**Product**
A small two-legged humanoid robot that walks. It is for our own experiments in walking and obstacle avoidance, before the same software runs on an adult-size machine, where a fall is costly.

**Volume and cost**
- About ten a year, built by our own research group.
- Parts and materials under US$6,000 per robot.

**What it must do**
- 22 powered axes.
- Walk and turn on level laboratory floors, and step over objects 20 mm high.
- Work in sessions of 20 minutes.
- Hold 0.1 kg at the end of each arm in any arm position.

**Size and mass**
- At most 450 mm tall with straight legs, without a head.
- At most 3.3 kg with battery and shells.

**Fits with**
- A 12 V, 50 A bench supply by a tether; about 50 W on average when walking.
- Our small computer: 100 × 72 × 24 mm, 0.3 kg, 12 V 8 W, USB, four M2.5 threads 68 × 30 mm apart.
- A battery of 90 × 35 × 25 mm, to be added later, as will a head and shells.

**Safety and handling**
- A stop on the robot and one at the bench. Either removes power from every joint within 0.1 s while the computer stays on.
- A safety line must be able to carry the whole robot.
- A backward fall from standing must not break the electronics.
- A 30 N pull on the tether must not reach its plug.
- Students replace any drive with hand tools.

**Environment**
- Dry rooms, 15 to 30 °C.

**Shop and suppliers**
- A university workshop with machine tools, welding, printers and a woodshop, plus the usual outside firms for castings, mouldings, sheet work, electronics and finishing.

The designer's answer:

## Where the 22 axes go

A sole that can take any position and angle needs six axes, so the legs use twelve. Four in each arm, one at the waist and one at the neck make 22.

## What one standing leg must hold

Bare, the robot weighs about 2.9 kg, 1.84 kg of it servos and computer. With battery and shells I budget the full 3.3 kg allowed: 0.63 kg for each leg below the pelvis, 2.04 kg for the rest. The hips are 78 mm apart. On one leg, hip roll holds 9.81 × (2.04 × 0.039 + 0.63 × 0.078) = 1.26 N m.

The sole limits the pitch joints, because the robot tips once its weight leaves the sole. It reaches 61 mm behind the ankle and 51 mm ahead. At the heel the ankle holds 32.4 N × 0.061 m = 2.0 N m. With the knee slightly bent, 12 mm ahead of the ankle, it holds 28.7 N × 0.073 m = 2.1 N m. Hip pitch, with the weight at the toe, holds 28.3 N × 0.07 m = 2.0 N m.

A level arm is light: 0.265 kg at about 70 mm and 0.1 kg at 152 mm give 0.33 N m at the shoulder. Yaw joints mainly accelerate things. Turning both loaded, outstretched arms, about 0.026 kg m², at 30 rad/s² takes 0.8 N m at the waist.

## Servos that are also the joints

Separate motors with belts and strain-wave gears would be stiffer, but 22 sets need their own housings, encoders and drivers, against the cost aim. I buy Dynamixel smart servos, each with motor, 193:1 metal gears, encoder and driver in one case.

Legs and waist get thirteen RX-28: 2.8 N m holding torque, 60 rpm, 72 g. Arms and neck get nine cheaper RX-10: 1.3 N m, 54 rpm, 67 g. An RX-10 would run at 97% of its limit in hip roll, and beyond it in hip pitch. Both share one case, so the brackets suit either.

I estimate that a servo can give a third of its holding torque for long: 0.93 N m in the legs, 0.43 N m in the arms. Hip roll loaded half the time averages 1.26 × √0.5 = 0.89 N m, too near that estimate to show that walking fits; standing on one leg does not.

## Crossing axes at hip and ankle

Stacking the pitch and roll servos vertically, side against side, is simple, but it would part their axes by at least a case's width, 35.6 mm. Over hip and ankle that adds 71 mm, and a 401 mm robot becomes 472 mm. I set the roll servo behind the pitch servo instead, so that the shafts cross.

A milled back frame and side frame join the two. A milled pivot block on the front carries an idler on a flanged 6 × 10 mm bearing. A yoke spans the pair, 87.5 mm between its inner faces. Hip pitch, knee, ankle pitch, shoulder roll and elbow also have an idler opposite the horn. Yaw joints and shoulder pitch hang on the servo's shaft alone, which saves height and width but leaves its play in the hips.

## Sheet where it spans, solid where it seats

At ten robots a year, moulds and castings would not pay. Printed nylon needs no tooling, but is some forty times less stiff than aluminium. The brackets are laser-cut and folded 5052-H32, bare, since the rooms are dry.

The yoke settles the leg thickness. Only its rear horn drives it, so 2.8 N m twists a web 22.4 mm wide: 3 × 2,800 / (22.4 × 2²) = 94 MPa, against about 110 MPa at yield in shear. A 1.5 mm sheet would see 167 MPa. Yokes are therefore 2 mm, and so are thighs, shins, torso frame and hub guard; arm forks, pelvis plates, soles and inner torso panels are 1.5 mm. One yoke shape serves both hips and both feet.

Frames that grip a servo's flanges need sharp inside corners, which a fold cannot give. These, the back frames, the pivot blocks and the 5.9 mm servo spacers are milled from 6061-T6. The shin's cross bar is sawn and tapped.

## Legs that fold and soles to sway over

Thigh and shin are both 88 mm between axes. Lifting a foot by 30 mm from the bent stance takes about 74° of knee, within its 130°. The shin's cheeks lie in the same planes as the thigh's and are cut away round the knee.

Each sole is 65 × 112 mm, with 8 mm lips along its sides. Upright, 13 mm remains between them. Rolling hips and ankles by 12° shifts the hips by 176 × sin 12° = 37 mm. That puts the middle of the pelvis, 39 mm from the ankle, well over the standing sole.

## A torso that opens

A closed, welded box would bury the shoulder servos. I fold floor and sides as one U, 114 wide, 58 deep and 102 mm high, and screw three panels between the sides: a top with the neck servo, a front with the battery bay's roof, and a rear brace with the computer. Each slides in with 0.1 mm at either side and carries clinch nuts.

Two cords round strips in the top take the safety line. If one carries 3.3 kg, its strip sees about 57 MPa.

## Power, and one way to remove it

Stalled, the servos take 13 × 1.3 + 9 × 0.8 = 24.1 A. One daisy chain would put that through a 3 A plug. A hub board behind the pelvis feeds eleven chains instead, each behind a 2.6 A resettable fuse, after a 25 A main fuse.

One transistor feeds all the servos and conducts only while the stop loop is closed. The loop runs through a button on the hub and, by the tether, the one at the bench. The computer is fed ahead of that transistor. A link board in the chest joins its USB to the servo bus and carries the gyro and accelerometer. Both boards are four-layer FR4.

## Leads and falls

Leads hang in loose loops at the joints. A raised thigh draws the knee and ankle leads round the hip roll servo, so their slack stands in bows behind the hips.

A guard covers the hub's power stage, and the tether is tied to its tongue. Upright with straight legs, its face is 66.1 mm behind the waist axis, and the screw heads of the ankle and hip yokes are at 66 mm. In a backward fall the guard then lands with the yokes, and its own screw heads, which stand 1.4 mm proud of it, touch before the hip yokes. With the knees bent as in walking, the yokes should land first.

## Assembly and service

The pelvis comes first: three servos between two plates, then hub and guard. Each leg is built on the bench and hung in its hip yoke. The torso frame goes on the waist horn, followed by shoulder servos, bay panel, top, rear brace and arms. A fork goes on off centre, is pushed over the horn's boss, and then gets its idler. Servos and brackets are held by screws and lock nuts; the screws have dry thread lock, because a liquid would craze the cases.

## Check against the brief

**Size, mass, axes.** Size and axes are met: 401 mm to the neck screw and about 405 mm over the cords, against 450 mm; 22 axes. Mass is open: at about 2.9 kg bare, 0.4 kg is left for battery and shells, which are still to be weighed.

**Walking, 20 mm step, 20-minute sessions.** The 30 mm lift and 8° turns are within the joint limits. To clear an object a foot must travel over 112 mm, its own length; the gait gives 90 mm at most and must be lengthened. Hip roll is to be tested for heat at 30 °C; if it fails, the gait needs longer on both feet.

**Arm load.** 0.33 N m, with the load centred at the arm's end, against a lasting 0.43 N m that is itself an estimate; to be tested for heat. A forearm shell, estimated at 0.1 kg, would make that 0.48 N m at the same place, so it must be lighter.

**Supply.** 12 V and 50 A are met, with 24.8 A at most. Walking is estimated at 3.5 A for the servos; with the computer that is 50 W, without margin, and to be tested.

**Computer and battery.** The computer's pattern, 68 × 30 mm, is met. The bay has 33 mm of clear height for the 25 mm battery, but leads that cross it must then move, and the rear brace with the computer must come off to put the battery in.

**Stop.** Estimated at 35 ms; to be tested.

**Safety line and tether.** To be tested. At rest the line puts 57 MPa in the top, but pelvis and legs then hang on the waist servo's shaft. Its axial limit must be asked of the maker; if too low, the line must also hold the pelvis. At 30 N the tether puts 65 MPa, and some twist, in the guard beside the button; the tie's grip on the wires is not known; if they slip, a clamp must replace it.

**Backward fall.** Upright, the guard's screws hit before the hip yokes and load the hub board, so the yokes need pads that stand over 1.5 mm proud of their screw heads; then to be tested.

**Hand tools.** Met with 1.5 and 2 mm hex keys, though a pelvis servo takes long to reach.

**Cost.** Not costed; the parts must be priced against US$6,000 before release. Folded sheet without tooling, the shared yoke and the smaller arm servos serve it.

**Weak spots.** One leg is for a step, not for standing. The robot sags without power. The bows behind the hips can snag and need a sleeve. Within the stored joint limits leg can still meet leg and ankle meet hip, so the gait must avoid it. The arms must roll out by 12° before the waist turns past 20°.

design.py (build123d, millimetres) builds the pieces and their assembly, and ends with product, the parts list, where each made piece names the folder of its shop programs. Its other words: bodies: what moves as one, the first standing still; joins: how the copies of a body hold; joints: a tree, each at 0 in the pose drawn; flexible: thin and springy; stops: copies that meet at the end of a range; cables: drawn only; order: each copy with the way it comes from, and how far; show: about six seconds of the product at work; yearly: how many are made in a year; spec: the ratings, loads, sizes and flows of such a product; drives: what moves each axis; tools: tool points with their payload; balances: it walks, flies, swims or balances. Part 1 of 2:

FILE: design.py
"""A 22-axis research humanoid of smart servos and folded aluminium brackets, in its bare tethered build."""

import math

from build123d import *


# Pose, in degrees. Pairs are (left, right); the robot's left is +x and it faces -y.
LEAN = 4  # pelvis and torso, backward
HIP_ROLL, HIP_PITCH, KNEE = 1, 16.5, 28.5
ANKLE_PITCH = KNEE - HIP_PITCH - LEAN  # keeps the soles flat
SHOULDER_PITCH, SHOULDER_ROLL, ARM_YAW, ELBOW = (-9, 6), (9.5, 3.5), (0, 8), (28, 5)

# Skeleton
HIP_X = 39
THIGH_L = 88
SHIN_L = 88
YOKE_H = 33  # outer face of a yoke's web to the crossing axes
SHOULDER_FORK_L = 26  # outer face of a fork's web to its axis
ELBOW_FORK_L = 29.5  # longer, so that a lip deep enough for the brake clears the case at 110 degrees
SHOULDER_Z = 79  # above the waist horn
WAIST_Y, NECK_Y = -2, -15.5  # from the shoulder line

# Sheet: every bend has an inside radius of one thickness
THIN, THICK = 1.5, 2
M2_HOLE, M25_HOLE, M3_HOLE, CLINCH_HOLE = 2.2, 2.7, 3.4, 4.2
SLIP_HOLE = 3  # M2.5 between two folded pieces
COVER_HOLE = 2  # fixings of the chest shell
PLAY = 0.2  # round a servo case in a cut-out
FIT = 0.1  # at each side of what slides into a folded channel; the channels are folded against a width gauge
CLINCH_EDGE = 4.8  # least from a clinch nut's centre to an edge

# Dynamixel RX case: origin on the shaft at half thickness, horn to +z, tail to -y
CASE_W, CASE_L, CASE_T = 35.6, 50.6, 35.5
NOSE = 11.5
TAIL = CASE_L - NOSE
BODY_W, BODY_TAIL = 25, 33.8
FLANGE_Z, FLANGE_T = 14.75, 4
HOLE_PITCH, HOLE_X, HOLE_FIRST, HOLE_END = 17, 15, 4.2, 36.3
SIDE_ROWS = [HOLE_FIRST - k * HOLE_PITCH for k in range(3)]
FRAME_Y = HOLE_FIRST - HOLE_PITCH / 2  # middle of the two rows nearest the horn
SOCKET_AT = (15, -24.3, -5)
LABEL = (23, 14, 0.15)
TYPE_PANEL, TYPE_PANEL_Y = (14, 7), -26
CASE_SCREWS = [(s * 9.6, y) for s in (1, -1) for y in (8.6, -30.9)]

# Horn and idler
HORN_D, HORN_T, HORN_PCD, HORN_Z = 22, 2.6, 16, 20.75
BOSS_D, BOSS_H = 8, 1.5
BOSS_HOLE, IDLER_HOLE = BOSS_D + 0.2, 10.2
IDLER_H = HORN_Z - CASE_T / 2
BEARING_D, BEARING_BORE, BEARING_W, BEARING_FLANGE = 10, 6, 2.5, (11.2, 0.6)  # MF106; its flange is caught between the disc and the bracket
DISC_PLAY, CAP_PLAY = 0.01, 0.01  # both seats slide, so no force goes through the balls
CAP_SINK, CAP_HEAD, CAP_FLOAT = 1.2, 0.8, 0.25  # the horn locates the joint; the inner ring floats on the cap and takes up the fork's width
ON_CHEEK = [22.5 + 45 * k for k in (-3, -2, -1, 0, 1, 2)]  # six screws, on the side of the link
ON_WEB = [0, 45, 135, 180, 225, 315]  # six screws, clear of the flanges

# Molex SPOX connectors, pins at 2.5: four for the bus, three for USB, two for the computer's supply and the stop loop
PIN_PITCH = 2.5
PIN_ROWS = {n: [(k - (n - 1) / 2) * PIN_PITCH for k in range(n)] for n in (2, 3, 4)}
SOCKET = (12.4, 4.9, 6)
PLUG = (10.6, 3.5, 7.7)
PLUG_TOP = 9.2  # above the socket's foot
PLUG_KEY = (4, 0.6)
PIN_ROW, PIN_OFF, PIN_DRILL = PIN_ROWS[4], 0.65, 0.85  # the row lies off the middle of a socket
WIRE_D, CORD_D, USB_D = 1.4, 2, 3
TETHER_D, LOOP_D = 2.4, 1.5  # red and black are AWG 14 in thin-wall ETFE; blue and green are the stop loop
OUTLET_R, OUTLET_TURN = 5.5, 60  # first bend of a lead at a servo
HUB_TURN_R = 4.6  # first bend of a lead under the hub guard, and its angle, positive downward
HUB_TURNS = {"waist": -75, "link": -75, "left arm": -90, "right arm": -90, "left hip": 90, "right hip": 90, "stop loop": 90}
TETHER_END = 265  # the tether ends on the floor; its rise to the bench supply is left out

# Milled frames
FRAME_L, FRAME_WEB, FRAME_CHEEK, FRAME_BEVEL = 25, 2.4, 1.5, 1
FRAME_IN = FLANGE_Z + 0.1
FRAME_OUT = FRAME_IN + FRAME_CHEEK
FRAME_FOOT, FRAME_SEAT = -2.3, 3  # from the line of the flange screws
FRAME_TOP = FRAME_SEAT + FRAME_WEB
FRAME_SCREWS = 12  # square of four M2 between side frame and back frame
PIVOT_NOSE, PIVOT_TOP, PIVOT_RIB, PIVOT_RIB_Z = 15, 7.5, 7, 0.5
PIVOT_NOTCH, PIVOT_NOTCH_R = (3.5, 26), 2.5  # depth and width
PIVOT_HOLE, PIVOT_HOLE_X = 2.5, -6
BACK_W, BACK_GAP, BACK_FOOT, BACK_H = 37, BODY_W + 0.3, 3.25, 6.1
BACK_BORE, BACK_BORE_DEPTH = 4.8, 2.6
SPIGOT_D, SPIGOT_H = 8, 1.5
SPIGOT_FIT = SPIGOT_D - 0.08
EDGE_BREAK = 0.4
PIVOT_Y = HOLE_X + PIVOT_TOP
ROLL_Y = HOLE_X + FRAME_TOP + BACK_H + FLANGE_Z  # pitch axis to the middle of the roll servo
ARM_DROP = HOLE_END + FRAME_TOP + BACK_H + FLANGE_Z  # roll axis to the middle of the arm yaw servo

# Yoke
YOKE_W, YOKE_FLANGE_H = 23, 7.5
YOKE_RELIEF, YOKE_RELIEF_L = 0.3, 4  # depth and length: a flat arc, since the roll torque twists the web there
YOKE_FLANGE_X = YOKE_W / 2 + 2 * THICK
YOKE_FRONT, YOKE_REAR = PIVOT_Y + IDLER_H, ROLL_Y + HORN_Z
YOKE_SLOT_X, YOKE_SLOT_W = 5, 4.5
STUD_X, STUD_Y, STUD_L = YOKE_SLOT_X, (-15.5, 52), 10  # hold the sole
WASHER_T = 0.5

# Sole
SOLE_W, SOLE_L, SOLE_LIP, TOE = 65, 112, 8, 51
TOE_WINDOW, TOE_WINDOW_X, TOE_WINDOW_Y = (18, 14), 14.5, -35
TRUSS_Y = 16.5
TRUSS = [[(13, 5), (24, 5), (24, 25)], [(11, 16), (20.5, 34), (11, 34)]]

# Thigh and shin, as (forward, down) from their upper axis
LINK_R = 11
THIGH_RAKE, SHIN_RAKE = 14, 13  # line of the axes against the bridge
THIGH_END = (-THIGH_L * math.sin(math.radians(THIGH_RAKE)), THIGH_L * math.cos(math.radians(THIGH_RAKE)))
THIGH_BRIDGE, THIGH_HOLLOW = (48, 70), (-15, 48.5)
THIGH_SLOTS = [(4.7, 20.5, 5, 14), (-6, 20, 5.5, 14), (4.7, 40.5, 5, 14), (-6.8, 40, 7, 15)]
THIGH_WINDOWS = [[(5, 68.5), (-0.5, 64), (-12.5, 78.5), (-9, 81.5)], [(-5, 60.5), (-12.5, 55), (-21.5, 72.5), (-17.5, 75.5)]]
SHIN_END = (SHIN_L * math.sin(math.radians(SHIN_RAKE)), SHIN_L * math.cos(math.radians(SHIN_RAKE)))
SHIN_FRONT, SHIN_PLATE, SHIN_WINDOW = 43.5, (-12.5, 19), (28, 18)
SHIN_SLOTS = [(16, 27, 5.5, 8), (15.5, 46, 5.5, 15), (15.5, 67, 5.5, 13), (27.5, 24.5, 6, 8), (27, 48, 6, 14), (25.7, 67, 5.5, 13)]
SHIN_TRIANGLE = [(32, -4), (17.5, 10.5), (32, 10.5)]
SHIN_BAR, SHIN_BAR_AT = (6, 10), (32.5, 33)
SHIN_BAR_THREAD, SHIN_BAR_CORE = 5, 2.05
SHIN_BAR_X = HORN_Z - FIT
SPACER_W, SPACER_H = 4.8, HORN_Z - FLANGE_Z - FIT  # between a servo's flange and a plate

# Fork
FORK_R, FORK_WAIST, FORK_FLANGE_X, FORK_FLANGE_H, FORK_SLOT = 12, 10.3, 13, 5.5, 6
FORK_SLOT_END, FORK_PINHOLE = 13.5, 1.6

# Pelvis: origin on the waist axis, level with the middle of the hip yaw servos
WAIST_RISE = SPACER_H
PELVIS_X = HIP_X - BODY_W / 2 - PLAY
PELVIS_FRONT, PELVIS_LIP, PELVIS_WING = -18, 7, 52
EAR_X, EAR_Y, EAR_TOP = 40, 44, WAIST_RISE + FLANGE_Z + THIN  # carry the hub; their tops stand just behind the upper plate

# Hub board, seen from behind
HUB, BOARD_CORNER, STANDOFF = (100, 34, 1.6), 2, 5
HUB_HOLES = [(s * 46, y) for s in (-1, 1) for y in (-7, 12.5)]
HUB_OUTER, HUB_INNER, HUB_ROW, HUB_MIDDLE = 35.5, 21.5, 13.5, 6.2
HUB_SOCKETS = {f"{side} {chain}": (-s * x, y) for s, side in ((1, "left"), (-1, "right"))
               for chain, x, y in (("shoulder", HUB_OUTER, HUB_ROW), ("arm", HUB_INNER, HUB_ROW), ("hip", HUB_OUTER, HUB_MIDDLE),
                                   ("knee", HUB_OUTER, -HUB_ROW), ("ankle", HUB_INNER, -HUB_ROW))}
HUB_SOCKETS |= {"waist": (-HUB_INNER, HUB_MIDDLE), "link": (HUB_INNER, HUB_MIDDLE)}
LOOP_AT, FUSE_AT = (-13, -6), (18, -4)
INLET_AT, INLET_PITCH, INLET_PIN = (0, 13.5), 7.2, 2.7  # XT60PW, lying with its mouth down; origin between its pins
INLET, INLET_MOUTH, INLET_WALL, INLET_NOSE, INLET_GRIP = (15.5, 18.2, 8.2), 16.35, 0.8, 7.5, 8
INLET_TABS, INLET_TAB = [(s * 6.75, -6) for s in (-1, 1)], (0.6, 1.7)
STOP_AT, STOP_W, STOP_PINS, STOP_DRILL = (-23, -1.8), 8.5, (2.5, 5), 0.9
STOP_H, STOP_STEM, STOP_COLLAR, STOP_TRAVEL = 8.2, 3.3, (4.5, 7), 2.5
STOP_CAP, STOP_TOP = 10, 16

GUARD_POST, POST_AF, POST_STUD = 15, 5, 6
GUARD_H, GUARD_X, GUARD_RIM, GUARD_FINGER, GUARD_FUSE = 22, 42.5, 4, 14, (17, 8)
TONGUE_ROOT, TONGUE_TIP, TONGUE_NECK, TONGUE_END, TIE_Y = 24, 10, 5, -33, -29  # the tether is tied to it
TIE_W, TIE_T, TIE_HEAD = 2.5, 1, (3.6, 4.7, 4.7)
TIE_ROOM = 4.2  # beside the sheet, for the wires

# Link board in the chest, seen from the front
LINK, LINK_Z = (56, 26, 1.6), 53.5
LINK_HOLES = [(s * 24, y) for s in (-1, 1) for y in (-7.5, 9)]
LINK_SOCKETS = {"link bus": (13, -9, 4), "link supply": (0, -9, 2), "link USB": (-12, -9, 3)}  # x, y, pins

# Torso: origin on the face of the waist horn
TORSO_W, TORSO_H, TORSO_FRONT, TORSO_REAR = 114, 102, -28, 30
TORSO_IN = TORSO_W / 2 - THICK
INSERT_X = TORSO_IN - FIT  # over the flanges of top, bay and brace
FLANGE_SCREW = 6.2
FLANGE_H = FLANGE_SCREW + CLINCH_EDGE  # flanges that carry clinch nuts
LIP_H, LIP_X = 9.5, 49
TOP_SCREWS = [(y, TORSO_H - FLANGE_SCREW) for y in (-15, 13.8)]
TOP_SLOTS = [(23.8, 0, 8.5, 36), (38, -5, 10, 26)]
SHELF_Z, SHELF_REAR = 38.5, 18
BAY_SCREW_Y = -19.5
BAY_SCREWS = [(BAY_SCREW_Y, 19.5), (BAY_SCREW_Y, SHELF_Z - FLANGE_SCREW), (12, SHELF_Z - FLANGE_SCREW)]
SIDE_WINDOW, SIDE_WINDOW_AT = (32, 19), (1, 18)
POST_W = TORSO_REAR - SIDE_WINDOW_AT[0] - SIDE_WINDOW[0] / 2  # behind that window; the arm's lead is tied to it
ARM_TIE_AT = (TORSO_REAR - POST_W / 2, 14)
BAY_WINDOWS, BAY_WINDOW_Z, BAY_WINDOW_H = [(13, 19.5), (37, 15.5)], 19, 26
BRACE_Z = (40, 89.5)
BRACE_SCREWS = [(TORSO_REAR - FLANGE_SCREW, z) for z in (46, TORSO_H - FLANGE_SCREW)]
COVER_HOLES = [(TORSO_FRONT + 5.5, z) for z in (48, 90.5)]
HEAD_PLUGS = {"head": (-23, -29), "head return": (-9, -27.5)}
COMPUTER, COMPUTER_Z = (100, 24, 72), 48
COMPUTER_SCREWS = [(x, z) for x in (-34, 34) for z in (47, 77)]
USB_PORTS, USB_NOSE, USB_GRIP = [(TORSO_REAR + 17, z) for z in (40, 56, 72)], (4.5, 12, 9), (8, 20, 11)  # on its right side; USB type A
JACK_AT, JACK_NOSE, JACK_GRIP = (TORSO_REAR + 7, 28), (5.5, 9.5), (9, 11)  # DC jack 5.5 x 2.1
PLUG_TAIL = 14  # from an angled plug's axis to where its cable leaves

X, Y, Z, ZERO = Vector(1, 0, 0), Vector(0, 1, 0), Vector(0, 0, 1), Vector(0, 0, 0)
BOTTOM = (Align.CENTER, Align.CENTER, Align.MIN)
SIDES = (1, -1)


# Sketch and sheet helpers

def patch(x0, x1, y0, y1, r=0, mode=Mode.ADD):
    with Locations(((x0 + x1) / 2, (y0 + y1) / 2)):
        RectangleRounded(abs(x1 - x0), abs(y1 - y0), r, mode=mode) if r else Rectangle(abs(x1 - x0), abs(y1 - y0), mode=mode)


def window(x, y, w, h, r=2):
    patch(x - w / 2, x + w / 2, y - h / 2, y + h / 2, r, Mode.SUBTRACT)


def contour(corners, r=0, mode=Mode.ADD):
    """A polygon; a corner (x, y, radius) has its own radius, the others have r."""
    with BuildSketch(mode=Mode.PRIVATE) as shape:
        Polygon(*[c[:2] for c in corners], align=None)
        for x, y, radius in [(*c, r)[:3] for c in corners]:
            if radius:
                fillet(shape.vertices().sort_by_distance((x, y))[0], radius)
    add(shape.sketch, mode=mode)


def both_sides(half):
    """The corners of an outline that is symmetric about x = 0."""
    return [*half, *[(-x, *rest) for x, *rest in reversed(half)]]


def holes(places, d):
    with Locations(*places):
        Circle(d / 2, mode=Mode.SUBTRACT)


def on_circle(angles, toward=0, centre=(0, 0)):
    return [(centre[0] + HORN_PCD / 2 * math.cos(math.radians(toward + a)), centre[1] + HORN_PCD / 2 * math.sin(math.radians(toward + a))) for a in angles]


def horn_holes(centre=(0, 0), bore=BOSS_HOLE):
    holes([centre], bore)
    holes(on_circle(range(0, 360, 45), 22.5, centre), M2_HOLE)


def web_holes(centre=(0, 0)):
    holes([centre], BOSS_HOLE)
    holes(on_circle(ON_WEB, 90, centre), M2_HOLE)


def tangent(point, centre, r, hand):
    """Where a line from the point touches the circle."""
    dx, dy = point[0] - centre[0], point[1] - centre[1]
    a = math.atan2(dy, dx) + hand * math.acos(r / math.hypot(dx, dy))
    return centre[0] + r * math.cos(a), centre[1] + r * math.sin(a)


def fold(axis_at, out_a, out_b, length, t):
    """A right-angle bend about a point on its axis, between two faces that look to out_a and out_b."""
    with BuildSketch(Plane(axis_at, x_dir=out_a, z_dir=out_a.cross(out_b)), mode=Mode.PRIVATE) as quarter:
        Circle(2 * t)
        Circle(t, mode=Mode.SUBTRACT)
        Rectangle(2 * t, 2 * t, align=Align.MIN, mode=Mode.INTERSECT)
    extrude(quarter.sketch, length / 2, both=True)


def across_x(x):
    """Sketch plane (y, z) at x."""
    return Plane.YZ.offset(x)


def across_y(y):
    """Sketch plane (x, z) at y."""
    return Plane.XZ.offset(-y)


def leg_plane(x):
    """Sketch plane (forward, down) at x."""
    return Plane((x, 0, 0), x_dir=-Y, z_dir=X)


# Folded pieces

def make_yoke():
    """Spans a hip or ankle block from its idler to its roll horn; the web lies on the yaw horn or on the sole."""
    t, axis_z, half = THICK, YOKE_H - 2 * THICK, YOKE_W / 2
    front, rear = -YOKE_FRONT + t, YOKE_REAR - t
    first, last, r = front + YOKE_RELIEF_L, rear - YOKE_RELIEF_L, YOKE_RELIEF / 2 + YOKE_RELIEF_L**2 / (8 * YOKE_RELIEF)
    with BuildPart() as yoke:
        with BuildSketch(Plane.XY.offset(YOKE_H)):
            patch(-half, half, front, rear)
            holes([(s * (half + r - YOKE_RELIEF), y) for s in SIDES for y in ((front + first) / 2, (last + rear) / 2)], 2 * r)
            web_holes()
            for s in SIDES:
                window(s * YOKE_SLOT_X, STUD_Y[0], YOKE_SLOT_W, 8)
                holes([(s * STUD_X, STUD_Y[1])], M3_HOLE)
        extrude(amount=-t)
        for y, way, bore in ((-YOKE_FRONT, -Y, IDLER_HOLE), (YOKE_REAR, Y, BOSS_HOLE)):
            with BuildSketch(across_y(y)):
                Circle(half)
                patch(-half, half, 0, axis_z)
                horn_holes(bore=bore)
                for s in SIDES:
                    window(s * YOKE_SLOT_X, 18.5, YOKE_SLOT_W, 13)
            extrude(amount=t, dir=way)
            fold(Vector(0, y, axis_z) - way * t, Z, way, YOKE_W, t)
        for s in SIDES:
            with BuildSketch(across_x(s * YOKE_FLANGE_X)):
                contour([(first, axis_z), (first, YOKE_H - YOKE_FLANGE_H, 2), (last, YOKE_H - YOKE_FLANGE_H, 2), (last, axis_z)])
            extrude(amount=t, dir=-s * X)
            fold((s * half, (first + last) / 2, axis_z), Z, s * X, last - first, t)
    return yoke.part


def make_sole():
    """Origin on the floor under the ankle."""
    t, edge, heel = THIN, SOLE_W / 2 - 2 * THIN, SOLE_L - TOE
    with BuildPart() as sole:
        with BuildSketch():
            patch(-edge, edge, -TOE, heel)
            for s in SIDES:
                window(s * TOE_WINDOW_X, TOE_WINDOW_Y, *TOE_WINDOW, 2.5)
                for way in SIDES:
                    for triangle in TRUSS:
                        contour([(s * x, TRUSS_Y + way * y) for x, y in triangle], 2, Mode.SUBTRACT)
                holes([(s * STUD_X, y) for y in STUD_Y], 3)  # flush M3 studs
        extrude(amount=t)
        for s in SIDES:
            with BuildSketch(across_x(s * SOLE_W / 2)):
                contour([(-TOE, 2 * t), (-TOE, SOLE_LIP, 1), (heel, SOLE_LIP, 1), (heel, 2 * t)])
            extrude(amount=t, dir=-s * X)
            fold((s * edge, (heel - TOE) / 2, 2 * t), -Z, s * X, SOLE_L, t)
    return sole.part


def make_thigh():
    """Two cranked cheeks and the bridge in front of them. Origin on the hip axis."""
    t, (top, bottom) = THICK, THIGH_BRIDGE
    corner = (LINK_R, bottom)
    with BuildPart() as thigh:
        for s in SIDES:
            with BuildSketch(leg_plane(s * HORN_Z)):
                contour([(LINK_R, 0), corner, tangent(corner, THIGH_END, LINK_R, 1), tangent(THIGH_HOLLOW, THIGH_END, LINK_R, -1),
                         (*THIGH_HOLLOW, 6), tangent(THIGH_HOLLOW, (0, 0), LINK_R, 1)])
                with Locations((0, 0), THIGH_END):
                    Circle(LINK_R)
                horn_holes()
                horn_holes(THIGH_END)
                for slot in THIGH_SLOTS:
                    window(*slot)
                for corners in THIGH_WINDOWS:
                    contour(corners, 1.5, Mode.SUBTRACT)
            extrude(amount=t, dir=s * X)
            fold((s * (HORN_Z - t), -LINK_R, -(top + bottom) / 2), -Y, s * X, bottom - top, t)
        with BuildSketch(across_y(-LINK_R - t)):
            patch(t - HORN_Z, HORN_Z - t, -bottom, -top)
        extrude(amount=t, dir=-Y)
    return thigh.part


SHIN_SCREWS = [(HOLE_END, -HOLE_PITCH / 2), (HOLE_END, HOLE_PITCH / 2), (-SIDE_ROWS[2], HOLE_X), (-SIDE_ROWS[1], HOLE_X)]


def make_shin():
    """Two cheeks and the windowed knee plate. Origin on the knee axis."""
    t, (top, bottom) = THICK, SHIN_PLATE
    front, back = SHIN_FRONT - 2 * t, SHIN_END[0] - LINK_R
    with BuildPart() as shin:
        for s in SIDES:
            with BuildSketch(leg_plane(s * HORN_Z)):
                contour([(front, top), (front, bottom), tangent((front, bottom), SHIN_END, LINK_R, 1), (back, SHIN_END[1]), (back, 12, 2), (33.5, top, 2)])
                with Locations(SHIN_END):
                    Circle(LINK_R)
                horn_holes(SHIN_END)
                holes([*SHIN_SCREWS, SHIN_BAR_AT], M25_HOLE)
                for slot in SHIN_SLOTS:
                    window(*slot, 1.5)
                contour(SHIN_TRIANGLE, 1.2, Mode.SUBTRACT)
            extrude(amount=t, dir=s * X)
            fold((s * (HORN_Z - t), -front, -(top + bottom) / 2), -Y, s * X, bottom - top, t)
        with BuildSketch(across_y(-SHIN_FRONT)):
            patch(t - HORN_Z, HORN_Z - t, -bottom, -top)
            window(0, -(top + bottom) / 2, *SHIN_WINDOW)
        extrude(amount=t, dir=Y)
    return shin.part


def folded_fork(length):
    """The web lies on a horn, the cheeks straddle the next servo, horn side at +y."""
    t, axis_z = THIN, length - 2 * THIN
    reach, edge, half = HORN_Z - t, FORK_FLANGE_X - 2 * t, FORK_R - 0.5
    last = reach - 3.5
    with BuildPart() as fork:
        with BuildSketch(Plane.XY.offset(length)):
            quarter = [(edge, last), (edge - 1, last, 0.7), (edge - 1, last + 1.8, 0.7), (half, last + 1.8), (half, reach)]
            contour(both_sides([(x, -y, *r) for x, y, *r in reversed(quarter)] + quarter))
            web_holes()
            for s in SIDES:
                window(0, s * reach, FORK_SLOT, 11, 2.5)
        extrude(amount=-t)
        for s, bore in ((1, BOSS_HOLE), (-1, IDLER_HOLE)):
            with BuildSketch(across_y(s * HORN_Z)):
                with BuildLine():
                    shoulder = PolarLine((0, 0), FORK_R, 25, mode=Mode.PRIVATE) @ 1
                    RadiusArc((0, -FORK_R), shoulder, -FORK_R)
                    waist = ThreePointArc(shoulder, (FORK_WAIST, 13), (half, axis_z - 3))
                    Polyline(waist @ 1, (half, axis_z), (0, axis_z))
                    mirror(about=Plane.YZ)
                make_face()
                horn_holes(bore=bore)
                window(0, axis_z, FORK_SLOT, 2 * (axis_z - FORK_SLOT_END), 2.5)
                holes([(0, HORN_PCD / 2), (0, -HORN_PCD / 2), *[(w * 7, z) for w in SIDES for z in (13, 19)]], FORK_PINHOLE)
            extrude(amount=t, dir=s * Y)
            for w in SIDES:
                fold((w * (half + FORK_SLOT / 2) / 2, s * reach, axis_z), Z, s * Y, half - FORK_SLOT / 2, t)
            with BuildSketch(across_x(s * FORK_FLANGE_X)):
                contour([(-last, axis_z), (-last, length - FORK_FLANGE_H, 1), (last, length - FORK_FLANGE_H, 1), (last, axis_z)])
            extrude(amount=t, dir=-s * X)
            fold((s * edge, 0, axis_z), Z, s * X, 2 * last, t)
    return fork.part


def make_shoulder_fork():
    return folded_fork(SHOULDER_FORK_L)


def make_elbow_fork():
    return folded_fork(ELBOW_FORK_L)


# The pelvis plates hold the servos by pairs of holes: (x, y) of a pair's middle, and the way it lies.
WAIST_PAIRS = [((HOLE_X, -FRAME_Y), Y), ((-HOLE_X, -FRAME_Y), Y), ((0, HOLE_END), X)]
HIP_PAIRS = [((s * x, y), along) for s in SIDES for x, y, along in ((HIP_X - HOLE_X, -FRAME_Y, Y), (HIP_X, HOLE_END, X))]


def pair_holes(pairs):
    return [(x + s * along.X * HOLE_PITCH / 2, y + s * along.Y * HOLE_PITCH / 2) for (x, y), along in pairs for s in SIDES]


def pelvis_sketch(front, rear, corner):
    """Holds the waist servo all round, and the hip servos by their inner flanges and tails."""
    wing = BODY_TAIL + PLAY
    contour(both_sides([(PELVIS_X, front, corner[0]), (PELVIS_X, wing, 1), (PELVIS_WING, wing, 1), (PELVIS_WING, rear, corner[1])]))
    patch(-BODY_W / 2 - PLAY, BODY_W / 2 + PLAY, -NOSE - PLAY, wing, 1, Mode.SUBTRACT)
    holes(pair_holes(WAIST_PAIRS + HIP_PAIRS), M25_HOLE)


def make_upper_pelvis_plate():
    t, top = THIN, WAIST_RISE + FLANGE_Z + THIN
    with BuildPart() as plate:
        with BuildSketch(Plane.XY.offset(top - t)):
            pelvis_sketch(PELVIS_FRONT + 2 * t, TAIL + 3, (0, 2))
        extrude(amount=t)
        with BuildSketch(across_y(PELVIS_FRONT)):
            contour(both_sides([(PELVIS_X, top - 2 * t), (PELVIS_X, top - PELVIS_LIP, 1)]))
        extrude(amount=t, dir=Y)
        fold((0, PELVIS_FRONT + 2 * t, top - 2 * t), Z, -Y, 2 * PELVIS_X, t)
    return plate.part


def make_lower_pelvis_plate():
    """Behind the servos two ears carry the hub board."""
    t, axis_z, rear = THIN, THIN - FLANGE_Z, EAR_Y - 2 * THIN
    with BuildPart() as plate:
        with BuildSketch(Plane.XY.offset(-FLANGE_Z)):
            pelvis_sketch(PELVIS_FRONT + t, rear, (2, 0))
        extrude(amount=-t)
        for s in SIDES:
            with BuildSketch(across_y(EAR_Y)):
                contour([(s * EAR_X, axis_z), (s * EAR_X, EAR_TOP, 1.5), (s * PELVIS_WING, EAR_TOP, 1.5), (s * PELVIS_WING, axis_z)])
                holes(HUB_HOLES, CLINCH_HOLE)
            extrude(amount=t, dir=-Y)
            fold((s * (EAR_X + PELVIS_WING) / 2, rear, axis_z), -Z, Y, PELVIS_WING - EAR_X, t)
    return plate.part


def make_hub_guard():
    """Covers the power stage and stands round the stop button; the upper and lower rows of plugs stay in reach."""
    (_, low), (x, high) = HUB_HOLES[0], HUB_HOLES[-1]
    edge, top, tip, neck, notch = x + GUARD_RIM, GUARD_H / 2, TONGUE_TIP / 2, TONGUE_NECK / 2, TIE_W / 2 + PLAY
    with BuildPart() as guard:
        with BuildSketch():
            contour(both_sides([(tip, TONGUE_END, 2), (tip, TIE_Y - notch, 0.5), (neck, TIE_Y - notch), (neck, TIE_Y + notch), (tip, TIE_Y + notch, 0.5),
                                (TONGUE_ROOT / 2, -top, 3), (edge, low - GUARD_RIM, 3.5), (edge, high + GUARD_RIM, 3.5), (GUARD_X, high + GUARD_RIM, 3),
                                (GUARD_X, top, 1.5)]))
            holes(HUB_HOLES, SLIP_HOLE)
            holes([STOP_AT], GUARD_FINGER)
            window(*FUSE_AT, *GUARD_FUSE)
        extrude(amount=THICK)
    return guard.part


SHOULDER_SCREWS = [(s * HOLE_X, SHOULDER_Z + SIDE_ROWS[k]) for s in SIDES for k in (0, 2)]
NECK_SCREWS = [(s * HOLE_X, NECK_Y - SIDE_ROWS[k]) for s in SIDES for k in (0, 2)]


def make_torso_frame():
    """Floor and both sides in one U."""
    t, edge = THICK, TORSO_IN - THICK
    with BuildPart() as frame:
        with BuildSketch():
            patch(-edge, edge, TORSO_FRONT, TORSO_REAR)
            web_holes((0, WAIST_Y))
            for s in SIDES:
                for y in (-12, 14):
                    window(s * 31, y, 28, 18, 3)
        extrude(amount=t)
        for s in SIDES:
            with BuildSketch(across_x(s * TORSO_IN)):
                contour([(TORSO_FRONT, 2 * t), (TORSO_FRONT, TORSO_H, 3), (TORSO_REAR, TORSO_H, 3), (TORSO_REAR, 2 * t)])
                patch(-BODY_W / 2 - PLAY, BODY_W / 2 + PLAY, SHOULDER_Z - BODY_TAIL - PLAY, SHOULDER_Z + NOSE + 2 * PLAY, 1, Mode.SUBTRACT)
                window(*SIDE_WINDOW_AT, *SIDE_WINDOW, 3)  # battery bay
                holes(SHOULDER_SCREWS, M25_HOLE)
                holes(TOP_SCREWS + BAY_SCREWS + BRACE_SCREWS, SLIP_HOLE)
                holes(COVER_HOLES, COVER_HOLE)
            extrude(amount=t, dir=s * X)
            fold((s * edge, (TORSO_FRONT + TORSO_REAR) / 2, 2 * t), -Z, s * X, TORSO_REAR - TORSO_FRONT, t)
    return frame.part


def make_torso_top():
    t, axis_z = THIN, TORSO_H - 2 * THIN
    edge, front, rear = INSERT_X - 2 * t, TORSO_FRONT + 2 * t, TORSO_REAR - 2 * t
    first, last, notch, lip = TOP_SCREWS[0][0] - CLINCH_EDGE, TOP_SCREWS[1][0] + CLINCH_EDGE, BODY_W / 2 + PLAY, 19
    with BuildPart() as top:
        with BuildSketch(Plane.XY.offset(TORSO_H)):
            contour(both_sides([(notch, NECK_Y + BODY_TAIL + PLAY, 1), (notch, front, 1), (LIP_X, front), (LIP_X, first, 2), (edge, first),
                                (edge, last), (LIP_X, last, 2), (LIP_X, rear)]))
            holes(NECK_SCREWS, M25_HOLE)
            for s in SIDES:
                for x, *slot in TOP_SLOTS:
                    window(s * x, *slot, 2.5)
        extrude(amount=-t)
        for s in SIDES:
            with BuildSketch(across_y(TORSO_FRONT)):
                contour([(s * lip, axis_z), (s * lip, TORSO_H - LIP_H, 2), (s * LIP_X, TORSO_H - LIP_H, 2), (s * LIP_X, axis_z)])
                holes([(s * 31, TORSO_H - FLANGE_SCREW)], COVER_HOLE)
            extrude(amount=t, dir=Y)
            fold((s * (lip + LIP_X) / 2, front, axis_z), Z, -Y, LIP_X - lip, t)
            with BuildSketch(across_x(s * INSERT_X)):
                contour([(first, axis_z), (first, TORSO_H - FLANGE_H, 2), (last, TORSO_H - FLANGE_H, 2), (last, axis_z)])
                holes(TOP_SCREWS, CLINCH_HOLE)
            extrude(amount=t, dir=-s * X)
            fold((s * edge, (first + last) / 2, axis_z), Z, s * X, last - first, t)
        with BuildSketch(across_y(TORSO_REAR)):
            contour(both_sides([(LIP_X, axis_z), (LIP_X, TORSO_H - LIP_H, 2)]))
        extrude(amount=t, dir=-Y)
        fold((0, rear, axis_z), Z, Y, 2 * LIP_X, t)
    return top.part


def make_bay_panel():
    """Front and roof of the battery bay."""
    t, axis_z = THIN, SHELF_Z - 2 * THIN
    edge, front, foot = INSERT_X - 2 * t, TORSO_FRONT + 2 * t, THICK + PLAY
    low, high, first = 11, SHELF_Z - FLANGE_H - 1.5, front + 0.5
    with BuildPart() as bay:
        with BuildSketch(Plane.XY.offset(SHELF_Z)):
            contour(both_sides([(LIP_X, front), (LIP_X, first), (edge, first), (edge, SHELF_REAR)]))
            for s in SIDES:
                for x, w in BAY_WINDOWS:
                    for y in (-12.5, 6.5):
                        window(s * x, y, w, 14, 2.5)
        extrude(amount=-t)
        with BuildSketch(across_y(TORSO_FRONT)):
            contour(both_sides([(LIP_X, axis_z), (LIP_X, high, 2), (edge, high), (edge, low), (LIP_X, low, 2), (LIP_X, foot, 1)]))
            for s in SIDES:
                for x, w in BAY_WINDOWS:
                    window(s * x, BAY_WINDOW_Z, w, BAY_WINDOW_H, 3)
        extrude(amount=t, dir=Y)
        fold((0, front, axis_z), Z, -Y, 2 * LIP_X, t)
        for s in SIDES:
            with BuildSketch(across_x(s * INSERT_X)):
                contour([(first, axis_z), (first, SHELF_Z - FLANGE_H, 2), (SHELF_REAR, SHELF_Z - FLANGE_H, 2), (SHELF_REAR, axis_z)])
                contour([(front, low), (BAY_SCREW_Y + CLINCH_EDGE, low, 2), (BAY_SCREW_Y + CLINCH_EDGE, high, 2), (front, high)])
                holes(BAY_SCREWS, CLINCH_HOLE)
            extrude(amount=t, dir=-s * X)
            fold((s * edge, (first + SHELF_REAR) / 2, axis_z), Z, s * X, SHELF_REAR - first, t)
            fold((s * edge, front, (low + high) / 2), -Y, s * X, high - low, t)
    return bay.part


def make_rear_brace():
    t, (low, high) = THIN, BRACE_Z
    edge, axis_y, toe = INSERT_X - 2 * t, TORSO_REAR - 2 * t, TORSO_REAR - FLANGE_H
    heel = BRACE_SCREWS[1][0] + CLINCH_EDGE  # above the bend and its relief, the flange stands all round the upper clinch nut
    with BuildPart() as brace:
        with BuildSketch(across_y(TORSO_REAR)):
            patch(-edge, edge, low, high)
            holes(COMPUTER_SCREWS, SLIP_HOLE)
            holes([(x, LINK_Z + y) for x, y in LINK_HOLES], CLINCH_HOLE)
            window(0, (low + high) / 2, 34, 38, 4)
            for s in SIDES:
                window(s * 43.5, (low + high) / 2, 8, 38, 3)
        extrude(amount=t, dir=-Y)
        for s in SIDES:
            with BuildSketch(across_x(s * INSERT_X)):
                contour([(axis_y, low), (toe, low, 2), (toe, TORSO_H - 1, 2), (heel, TORSO_H - 1, 2), (heel, high + t, 1),
                         (axis_y - t, high + t, 0.7), (axis_y - t, high, 0.7), (axis_y, high)])
                holes(BRACE_SCREWS, CLINCH_HOLE)
            extrude(amount=t, dir=-s * X)
            fold((s * edge, axis_y, (low + high) / 2), Y, s * X, high - low, t)
    return brace.part


# Milled pieces

FRAME_HOLES = [(x * FRAME_SCREWS / 2, y * FRAME_SCREWS / 2) for x in SIDES for y in SIDES]
BACK_HOLES = [(x * HOLE_PITCH / 2, y * HOLE_X) for x in SIDES for y in SIDES]


def channel(nose, top):
    """A U that straddles a servo's two flanges. Origin amid its four screws, web at +z."""
    with BuildSketch(across_x(-FRAME_L / 2), mode=Mode.PRIVATE) as section:
        contour(both_sides([(FRAME_IN, top - FRAME_WEB), (FRAME_IN, FRAME_FOOT), (FRAME_OUT, FRAME_FOOT),
                            (FRAME_OUT, top - FRAME_BEVEL), (FRAME_OUT - FRAME_BEVEL, top)]))
    extrude(section.sketch, FRAME_L / 2 + nose, dir=X)
    with Locations(*[(s * HOLE_PITCH / 2, 0, 0) for s in SIDES]):
        Cylinder(M25_HOLE / 2, 2 * FRAME_OUT, rotation=(90, 0, 0), mode=Mode.SUBTRACT)


def make_side_frame():
    with BuildPart() as frame:
        channel(FRAME_L / 2, FRAME_TOP)
        with Locations(Plane.XY.offset(FRAME_TOP)):
            CounterSinkHole(SPIGOT_D / 2, SPIGOT_D / 2 + EDGE_BREAK, counter_sink_angle=90)
            with Locations(*FRAME_HOLES):
                Hole(M2_HOLE / 2)
    return frame.part


def make_pivot_block():
    """Carries the roll idler on the front of a pitch servo."""
    with BuildPart() as block:
        channel(PIVOT_NOSE, PIVOT_TOP)
        with BuildSketch(Plane.XY.offset(PIVOT_RIB_Z)):  # rib for the idler's thread
            patch(-FRAME_L / 2, PIVOT_NOSE, -PIVOT_RIB / 2, PIVOT_RIB / 2)
        extrude(amount=PIVOT_TOP - FRAME_WEB - PIVOT_RIB_Z)
        with BuildSketch(Plane.XY.offset(PIVOT_TOP)):
            with Locations((-FRAME_L / 2, 0)):
                RectangleRounded(2 * PIVOT_NOTCH[0], PIVOT_NOTCH[1], PIVOT_NOTCH_R)
        extrude(amount=FRAME_FOOT - PIVOT_TOP, mode=Mode.SUBTRACT)
        with Locations((-FRAME_Y, 0, PIVOT_TOP)):
            CounterBoreHole(1.5, BEARING_BORE / 2, CAP_SINK)
        with Locations((PIVOT_HOLE_X, 0, PIVOT_TOP)):
            Hole(PIVOT_HOLE / 2)
    return block.part


def make_back_frame():
    """Bridges the back of a servo. Origin on the flange face, amid its four screws."""
    with BuildPart() as frame:
        Box(FRAME_L, BACK_W, BACK_H, align=BOTTOM)
        Box(FRAME_L, BACK_GAP, BACK_FOOT, align=BOTTOM, mode=Mode.SUBTRACT)
        with Locations(Plane.XY.offset(BACK_H)):
            with Locations(*BACK_HOLES):
                CounterBoreHole(M25_HOLE / 2, BACK_BORE / 2, BACK_BORE_DEPTH)
            with Locations(*FRAME_HOLES):
                Hole(1)  # M2
            Cylinder(SPIGOT_FIT / 2, SPIGOT_H, align=BOTTOM)  # pilot
        chamfer(frame.faces().sort_by(Axis.Z)[-1].edges(), EDGE_BREAK)
    return frame.part


def make_servo_spacer():
    with BuildPart() as spacer:
        with BuildSketch():
            patch(-HOLE_PITCH / 2 - 3, HOLE_PITCH / 2 + 3, -SPACER_W / 2, SPACER_W / 2, 1.5)
            holes([(s * HOLE_PITCH / 2, 0) for s in SIDES], M25_HOLE)
        extrude(amount=SPACER_H)
        chamfer(spacer.faces().sort_by(Axis.Z)[-1].outer_wire().edges(), EDGE_BREAK)  # lead-in
    return spacer.part


def make_shin_bar():
    with BuildPart() as bar:
        Box(2 * SHIN_BAR_X, *SHIN_BAR)
        for s in SIDES:
            with Locations(Plane((s * SHIN_BAR_X, 0, 0), z_dir=s * X)):
                Hole(1.25, SHIN_BAR_THREAD)  # M2.5
                Hole(SHIN_BAR_CORE / 2, SHIN_BAR_THREAD + 2)
    return bar.part


INLET_PINS = [(s * INLET_PITCH / 2, 0) for s in SIDES]
STOP_ROWS = [(k * STOP_PINS[0], s * STOP_PINS[1] / 2) for s in SIDES for k in (-1, 0, 1)]


def pin_holes(x, y, pins=4):
    holes([(x + p, y - PIN_OFF) for p in PIN_ROWS[pins]], PIN_DRILL)


def make_hub_board():
    with BuildPart() as board:
        with BuildSketch():
            RectangleRounded(*HUB[:2], BOARD_CORNER)
            holes(HUB_HOLES, M25_HOLE)
            for spot in [*HUB_SOCKETS.values(), (*LOOP_AT, 2)]:
                pin_holes(*spot)
            with Locations(INLET_AT):
                holes(INLET_PINS, INLET_PIN)
                with Locations(*INLET_TABS):
                    SlotOverall(INLET_TAB[1], INLET_TAB[0], 90, mode=Mode.SUBTRACT)
            with Locations(STOP_AT):
                holes(STOP_ROWS, STOP_DRILL)
        extrude(amount=HUB[2])
    return board.part


def make_link_board():
    with BuildPart() as board:
        with BuildSketch():
            RectangleRounded(*LINK[:2], BOARD_CORNER)
            holes(LINK_HOLES, M25_HOLE)
            for spot in LINK_SOCKETS.values():
                pin_holes(*spot)
        extrude(amount=LINK[2])
    return board.part


# Bought pieces

CASE_HOLES = [(s * HOLE_X, y) for s in SIDES for y in SIDE_ROWS] + [(s * HOLE_PITCH / 2, -HOLE_END) for s in SIDES]
SHAFT_D, SHAFT_Z, CENTRE_THREAD = 7, 12, 6


def make_servo_case():
    """Motor, gears, potentiometer and driver are inside."""
    half, inner = BODY_W / 2, FLANGE_Z - FLANGE_T
    with BuildPart() as case:
        with BuildSketch():
            patch(-half, half, -BODY_TAIL, NOSE, 1)
        extrude(amount=CASE_T / 2, both=True)
        chamfer(case.edges().filter_by(Plane.XY), 0.6)
        for s in SIDES:
            with BuildSketch(Plane.XY.offset(s * inner)):
                contour(both_sides([(half - 1, NOSE - 0.3), (CASE_W / 2, 6.5, 1.5), (CASE_W / 2, -32.5, 1.5), (half - 1, -TAIL, 1.5)]))
            extrude(amount=s * FLANGE_T)
        with BuildSketch(Plane.XY.offset(-inner)):  # cradles of the two sockets
            with Locations(*[(s * SOCKET_AT[0], SOCKET_AT[1]) for s in SIDES]):
                Rectangle(SOCKET[1] + 0.2, SOCKET[0] + 1)
        extrude(amount=inner + SOCKET_AT[2])
        with Locations(*[(s * (SOCKET_AT[0] + PIN_OFF), SOCKET_AT[1] + p, SOCKET_AT[2]) for s in SIDES for p in PIN_ROW]):
            Box(0.6, 0.6, 6.8, mode=Mode.SUBTRACT)
        for s in SIDES:
            with Locations(Plane.XY.offset(s * inner)):
                with Locations(*[(x, y, s * (FLANGE_T - 1.5) / 2) for x, y in CASE_HOLES]):
                    Cylinder(1.25, FLANGE_T + 1.5, mode=Mode.SUBTRACT)
                with Locations(*[(w * CASE_W / 2, y, s * 1.5) for w in SIDES for y in SIDE_ROWS]):  # mouths of the nut pockets
                    Box(1.2, 4.2, 1.8, mode=Mode.SUBTRACT)
            with Locations(*[(0, y, s * (inner - 0.3)) for y in (NOSE, -BODY_TAIL)]):  # seams of the two covers
                Box(BODY_W, 0.6, 0.4, mode=Mode.SUBTRACT)
            with Locations(*[(w * half, -3, s * (inner - 0.3)) for w in SIDES]):
                Box(0.6, 2 * (NOSE + 3), 0.4, mode=Mode.SUBTRACT)
        with Locations((0, TYPE_PANEL_Y, CASE_T / 2)):  # sunk panel of the type label
            Box(*TYPE_PANEL, 0.5, mode=Mode.SUBTRACT)
        with Locations(*[(0, -BODY_TAIL, z) for z in (-5, 5)]):  # pockets in the tail
            Box(8, 1.6, 3.5, mode=Mode.SUBTRACT)
        with Locations((0, 0, CASE_T / 2)):
            Hole(SHAFT_D / 2 + 0.02, CASE_T / 2 - SHAFT_Z)
        with Locations(Plane.YX.offset(CASE_T / 2)):
            CounterBoreHole(1.5, BEARING_BORE / 2, CAP_SINK, CAP_SINK + CENTRE_THREAD + 1)
        with Locations(*[(x, y, -CASE_T / 2) for x, y in CASE_SCREWS]):  # sunk heads of the four case screws
            Cylinder(1.9, 1.4, align=BOTTOM, mode=Mode.SUBTRACT)
            with Locations((0, 0, 0.3)):
                Cylinder(1.5, 1.1, align=BOTTOM)
                for angle in (0, 90):
                    Box(1.9, 0.5, 1.4, rotation=(0, 0, angle), mode=Mode.SUBTRACT)
    return case.part


def make_servo_horn():
    """Output shaft, thrust washer and horn."""
    with BuildPart() as horn:
        with BuildSketch(Plane.XZ):
            under, r, boss = HORN_Z - HORN_T, HORN_D / 2, BOSS_D / 2
            contour([(0, SHAFT_Z), (SHAFT_D / 2, SHAFT_Z), (SHAFT_D / 2, CASE_T / 2), (6, CASE_T / 2), (6, under), (r, under), (r, HORN_Z - 0.3),
                     (r - 0.3, HORN_Z), (boss, HORN_Z), (boss, HORN_Z + BOSS_H - 0.3), (boss - 0.3, HORN_Z + BOSS_H), (0, HORN_Z + BOSS_H)])
        revolve(axis=Axis.Z)
        with Locations((0, 0, HORN_Z + BOSS_H)):
            Hole(1.25, CENTRE_THREAD + 1)
        with PolarLocations(HORN_PCD / 2, 8):
            Hole(1)
    return horn.part


def make_idler_disc():
    """Origin on the face that the bracket lies on."""
    with BuildPart() as disc:
        with BuildSketch():
            Circle(HORN_D / 2)
            holes(on_circle(range(0, 360, 45)), 2)
        extrude(amount=-HORN_T)
        with Locations((0, 0, -BEARING_FLANGE[1])):
            CounterSinkHole((BEARING_D + DISC_PLAY) / 2, BEARING_D / 2 + 0.3, counter_sink_angle=90)
        Hole(BEARING_FLANGE[0] / 2 + 0.1, BEARING_FLANGE[1])
    return disc.part


def make_ring(bore, *steps):
    """steps: diameter and width, from z = 0 down."""
    with BuildPart() as ring:
        for d, width in steps:
            with BuildSketch():
                Circle(d / 2)
                holes([(0, 0)], bore)
            extrude(amount=-width)
    return ring.part


def make_idler_cap():
    with BuildPart() as cap:
        with BuildSketch(Plane.XZ):
            r, foot, top = (BEARING_BORE - CAP_PLAY) / 2, -IDLER_H - CAP_SINK, CAP_FLOAT + CAP_HEAD
            contour([(1.6, foot), (r - 0.5, foot), (r, foot + 0.5), (r, CAP_FLOAT), (3.7, CAP_FLOAT), (3.7, top), (1.6, top)])
        revolve(axis=Axis.Z)
    return cap.part


def make_socket(pins=4):
    """A shroud with a keyway, standing on z = 0, and its pins."""
    less = (4 - pins) * PIN_PITCH
    with BuildPart() as socket:
        Box(SOCKET[0] - less, *SOCKET[1:], align=BOTTOM)
        with Locations((0, 0, 1.5)):
            Box(PLUG[0] - less, *PLUG[1:], align=BOTTOM, mode=Mode.SUBTRACT)
            with Locations((0, -PLUG[1] / 2, 0)):
                Box(*PLUG_KEY, PLUG[2], align=BOTTOM, mode=Mode.SUBTRACT)
        with Locations(*[(p, -PIN_OFF, -3.4) for p in PIN_ROWS[pins]]):
            Box(0.6, 0.6, 3.4, align=BOTTOM)
    return socket.part


def make_plug(pins=4):
    """Origin as for its socket."""
    less = (4 - pins) * PIN_PITCH
    with BuildPart() as plug:
        with Locations((0, 0, 1.5)):
            Box(PLUG[0] - less, *PLUG[1:], align=BOTTOM)
            with Locations((0, -PLUG[1] / 2, 0)):
                Box(*PLUG_KEY, PLUG[2], align=BOTTOM)
        with Locations((0, 0, SOCKET[2] + 1.2)):
            Box(SOCKET[0] - less, PLUG[1] + PLUG_KEY[1], PLUG_TOP - SOCKET[2] - 1.2, align=BOTTOM)
        with Locations(*[(p, 0, PLUG_TOP) for p in PIN_ROWS[pins]]):
            Hole(0.8, 3)
    return plug.part

def inlet_section(inset, length, mode=Mode.ADD):
    """The XT60's outline, bevelled on the minus side, from its mouth inward."""
    x, low, high, bevel = INLET[0] / 2 - inset, inset, INLET[2] - inset, 2.4 - inset / 2
    with BuildSketch(across_y(-INLET_MOUTH), mode=Mode.PRIVATE) as section:
        contour([(-x, low), (x - bevel, low), (x, low + bevel), (x, high - bevel), (x - bevel, high), (-x, high)])
    extrude(section.sketch, length, dir=Y, mode=mode)


def make_inlet_socket():
    with BuildPart() as socket:
        inlet_section(0, INLET[1])
        inlet_section(INLET_WALL, INLET_NOSE, Mode.SUBTRACT)
        with Locations(*INLET_PINS):
            Cylinder(INLET_PIN / 2 - 0.1, 6)
        with Locations(*[(x, y, 0.5) for x, y in INLET_TABS]):
            Box(INLET_TAB[0] - 0.2, 1, 6)
    return socket.part


def make_tether_plug():
    with BuildPart() as plug:
        inlet_section(INLET_WALL, INLET_NOSE)
        inlet_section(0, -INLET_GRIP)
        with Locations(across_y(-INLET_MOUTH - INLET_GRIP)), Locations(*[(x, INLET[2] / 2) for x, _ in INLET_PINS]):
            Hole(1.6, 3)
    return plug.part


def plug_tail(height):
    """The cable of an angled plug leaves toward -y."""
    with Locations((0, -PLUG_TAIL / 2, height / 2)):
        Cylinder(2.5, PLUG_TAIL, rotation=(90, 0, 0))


def make_usb_plug():
    """Origin on the face of its port."""
    with BuildPart() as plug:
        Box(*USB_GRIP, align=BOTTOM)
        fillet(plug.edges(), 1.5)
        plug_tail(USB_GRIP[2])
        with Locations((0, 0, -USB_NOSE[2])):
            Box(*USB_NOSE, align=BOTTOM)
    return plug.part


def make_supply_plug():
    with BuildPart() as plug:
        Cylinder(JACK_GRIP[0] / 2, JACK_GRIP[1], align=BOTTOM)
        fillet(plug.faces().sort_by(Axis.Z)[-1].edges(), 1.5)
        plug_tail(JACK_GRIP[1])
        with Locations((0, 0, -JACK_NOSE[1])):
            Cylinder(JACK_NOSE[0] / 2, JACK_NOSE[1], align=BOTTOM)
    return plug.part


def make_stop_switch():
    """Latching push switch; its contacts, spring and latch are inside."""
    with BuildPart() as switch:
        Box(STOP_W, STOP_W, STOP_H, align=BOTTOM)
        with Locations((0, 0, STOP_COLLAR[0] - STOP_TRAVEL)):
            Box(5, 5, STOP_COLLAR[1] - STOP_COLLAR[0] + STOP_TRAVEL, align=BOTTOM, mode=Mode.SUBTRACT)
            Box(STOP_STEM + 0.1, STOP_STEM + 0.1, STOP_H, align=BOTTOM, mode=Mode.SUBTRACT)
        with Locations(*[(x, y, -3.5) for x, y in STOP_ROWS]):
            Box(0.6, 0.3, 3.5, align=BOTTOM)
    return switch.part


def make_stop_button():
    with BuildPart() as button:
        with Locations((0, 0, STOP_COLLAR[0])):
            Box(4.9, 4.9, STOP_COLLAR[1] - STOP_COLLAR[0], align=BOTTOM)
            Box(STOP_STEM, STOP_STEM, STOP_H, align=BOTTOM)
        with Locations((0, 0, STOP_H + STOP_TRAVEL)):
            Cylinder(STOP_CAP / 2, STOP_TOP - STOP_H - STOP_TRAVEL, align=BOTTOM)
        fillet(button.faces().sort_by(Axis.Z)[-1].edges(), 1)
    return button.part


COMPUTER_SIDE = Plane((-COMPUTER[0] / 2, 0, 0), x_dir=-Y, z_dir=-X)


def make_computer():
    """Fanless, in a ribbed case; in the torso's coordinates."""
    with BuildPart() as pc:
        with BuildSketch(across_y(TORSO_REAR)):
            with Locations((0, COMPUTER_Z)):
                RectangleRounded(COMPUTER[0], COMPUTER[2], 3)
        extrude(amount=COMPUTER[1], dir=Y)
        with BuildSketch(across_y(TORSO_REAR + COMPUTER[1])):
            with Locations((0, COMPUTER_Z + 6)), GridLocations(6, 0, 15, 1):
                Rectangle(3, 50)
        extrude(amount=2, dir=-Y, mode=Mode.SUBTRACT)
        with Locations(COMPUTER_SIDE):
            with Locations(*[(-y, z, -USB_NOSE[2]) for y, z in USB_PORTS]):
                Box(*USB_NOSE, align=BOTTOM, mode=Mode.SUBTRACT)
            with Locations((-JACK_AT[0], JACK_AT[1])):
                Hole(JACK_NOSE[0] / 2, JACK_NOSE[1])
        with Locations(across_y(TORSO_REAR)), Locations(*COMPUTER_SCREWS):
            Hole(1.25, 6)
    return pc.part


def make_label():
    with BuildPart() as label:
        with BuildSketch():
            RectangleRounded(*LABEL[:2], 1)
        extrude(amount=LABEL[2])
    return label.part


def make_cable_tie(width):
    """Drawn tight round a strip of thick sheet, which lies on z = 0, and the wires under it; its tail is cut flush."""
    half = width / 2
    with BuildPart() as tie:
        with BuildSketch(Plane.XZ):
            contour(both_sides([(half + TIE_T, THICK + TIE_T, TIE_T), (half + TIE_T, -TIE_ROOM - TIE_T, 2 + TIE_T)]))
            contour(both_sides([(half, THICK), (half, -TIE_ROOM, 2)]), mode=Mode.SUBTRACT)
        extrude(amount=TIE_W / 2, both=True)
        with Locations((half + (TIE_T + TIE_HEAD[0]) / 2, 0, -PLAY - TIE_HEAD[2] / 2)):
            Box(*TIE_HEAD)
    return tie.part


def make_guard_post():
    with BuildPart() as post:
        with BuildSketch():
            RegularPolygon(POST_AF / 2, 6, major_radius=False)
        extrude(amount=GUARD_POST)
        with Locations((0, 0, -POST_STUD)):
            Cylinder(1.25, POST_STUD, align=BOTTOM)
        with Locations((0, 0, GUARD_POST)):
            Hole(1.25, POST_STUD)
    return post.part


def make_cap_screw(d, length):
    head, key = {2: (3.8, 1.5), 2.5: (4.5, 2)}[d]
    with BuildPart() as screw:
        with BuildSketch(Plane.XZ):
            contour([(0, -length), (0.38 * d, -length), (d / 2, 0.12 * d - length), (d / 2, 0), (head / 2, 0),
                     (head / 2, 0.9 * d), (head / 2 - 0.1 * d, d), (0, d)])
        revolve(axis=Axis.Z)
        with BuildSketch(Plane.XY.offset(d)):
            RegularPolygon(key / 2, 6, major_radius=False)
        extrude(amount=-0.55 * d, mode=Mode.SUBTRACT)
    return screw.part


def make_button_screw(d, length):
    head, high, key = {2.5: (4.7, 1.4, 1.5), 3: (5.7, 1.65, 2)}[d]
    with BuildPart() as screw:
        with BuildSketch(Plane.XZ):
            with BuildLine():
                crown, rim = (0.6 * key, high), (head / 2, 0.15 * high)
                Polyline(crown, (0, high), (0, -length), (0.38 * d, -length), (d / 2, 0.12 * d - length), (d / 2, 0), (head / 2, 0), rim)
                RadiusArc(crown, rim, 0.56 * head)
            make_face()
        revolve(axis=Axis.Z)
        with BuildSketch(Plane.XY.offset(high)):
            RegularPolygon(key / 2, 6, major_radius=False)
        extrude(amount=-0.55 * key, mode=Mode.SUBTRACT)
    return screw.part


def make_lock_nut():
    with BuildPart() as nut:
        with BuildSketch():
            RegularPolygon(2.75, 6, major_radius=False)
        extrude(amount=2.4)
        Cylinder(2.6, 4, align=BOTTOM)
        chamfer(nut.edges().sort_by(Axis.Z)[-1], 0.4)
        Hole(1.5)
    return nut.part


def make_washer():
    with BuildPart() as washer:
        Cylinder(3.5, WASHER_T, align=BOTTOM)
        Hole(1.6)
    return washer.part


def make_stud():
    with BuildPart() as stud:
        Cylinder(1.5, STUD_L, align=BOTTOM)
        chamfer(stud.edges().sort_by(Axis.Z)[-1], 0.35)
    return stud.part


def make_clinch_nut():
    with BuildPart() as nut:
        Cylinder(3.15, 1.5, align=BOTTOM)
        Cylinder(CLINCH_HOLE / 2, 1.8)
        Hole(1.25)
    return nut.part


def make_standoff():
    with BuildPart() as standoff:
        Cylinder(CLINCH_HOLE / 2, STANDOFF, align=BOTTOM)
        Hole(1.25)
    return standoff.part


# Places, bodies, joins, joints and the order of assembly are gathered as the robot is built up.

places, bodies, joins, joints, drives, sockets = {}, {"pelvis": []}, [], [], [], {}
UNSEAT = BOSS_H + 0.2  # a fork goes on off centre, and the horn's boss is then pushed home


def point(frame, p=ZERO):
    return (frame * Pos(p)).position


def way(frame, v):
    return point(frame, v) - frame.position


def listed(v):
    return [round(c, 4) + 0 for c in v]


def facing(frame, origin, z, x=None):
    return frame * Location(Plane(origin, x_dir=x, z_dir=z))


def copy(piece, body, at):
    places.setdefault(piece, []).append(at)
    name = f"{piece}-{len(places[piece])}"
    bodies.setdefault(body, []).append(name)
    return name


def step(names, frame=None, *moves):
    """Puts copies in; the moves lead from their place outward."""
    entry = {"put": [names] if isinstance(names, str) else names}
    if len(moves) == 1:
        entry |= {"from": listed(way(frame, moves[0]).normalized()), "travel": round(moves[0].length, 1)}
    elif moves:
        entry["path"] = [listed(way(frame, m)) for m in moves]
    return [entry]


def group(name, steps, frame=None, *moves):
    return [{"group": name, "steps": steps}, *step("@" + name, frame, *moves)]


def screws(size, body, face, spots):
    """Screws whose heads bear on the plane z = 0 of face."""
    return step([copy(f"Screw {size}", body, face * Pos(*p)) for p in spots], face, Z * (int(size.split("x")[1]) + 1))


def pressed(piece, body, host, face, spots, out):
    names = [copy(piece, body, face * Pos(*p)) for p in spots]
    joins.extend([name, host, "press"] for name in names)  # they clinch; the groove that the sheet flows into is left out
    return step(names, face, out)


def plug_in(key, body, at, socket, piece="Bus plug", join="press"):
    sockets[key] = (body, at * Pos(0, 0, PLUG_TOP), PIN_PITCH)
    name = copy(piece, body, at)
    joins.append([name, socket, join])
    return name


def tied(piece, body, at, host):
    name = copy(piece, body, at)
    joins.append([name, host, "tie"])
    return [{"put": [name], "in_place": "tied"}]


SERVO_TYPES = {"RX-28": (2.8, 360, 72), "RX-10": (1.3, 324, 67)}  # holding torque at 12 V in N m, degrees a second unloaded, grams
LASTING = 1 / 3  # share of the holding torque that a servo gives for long without overheating, estimated; one leg alone is for a step, not for standing
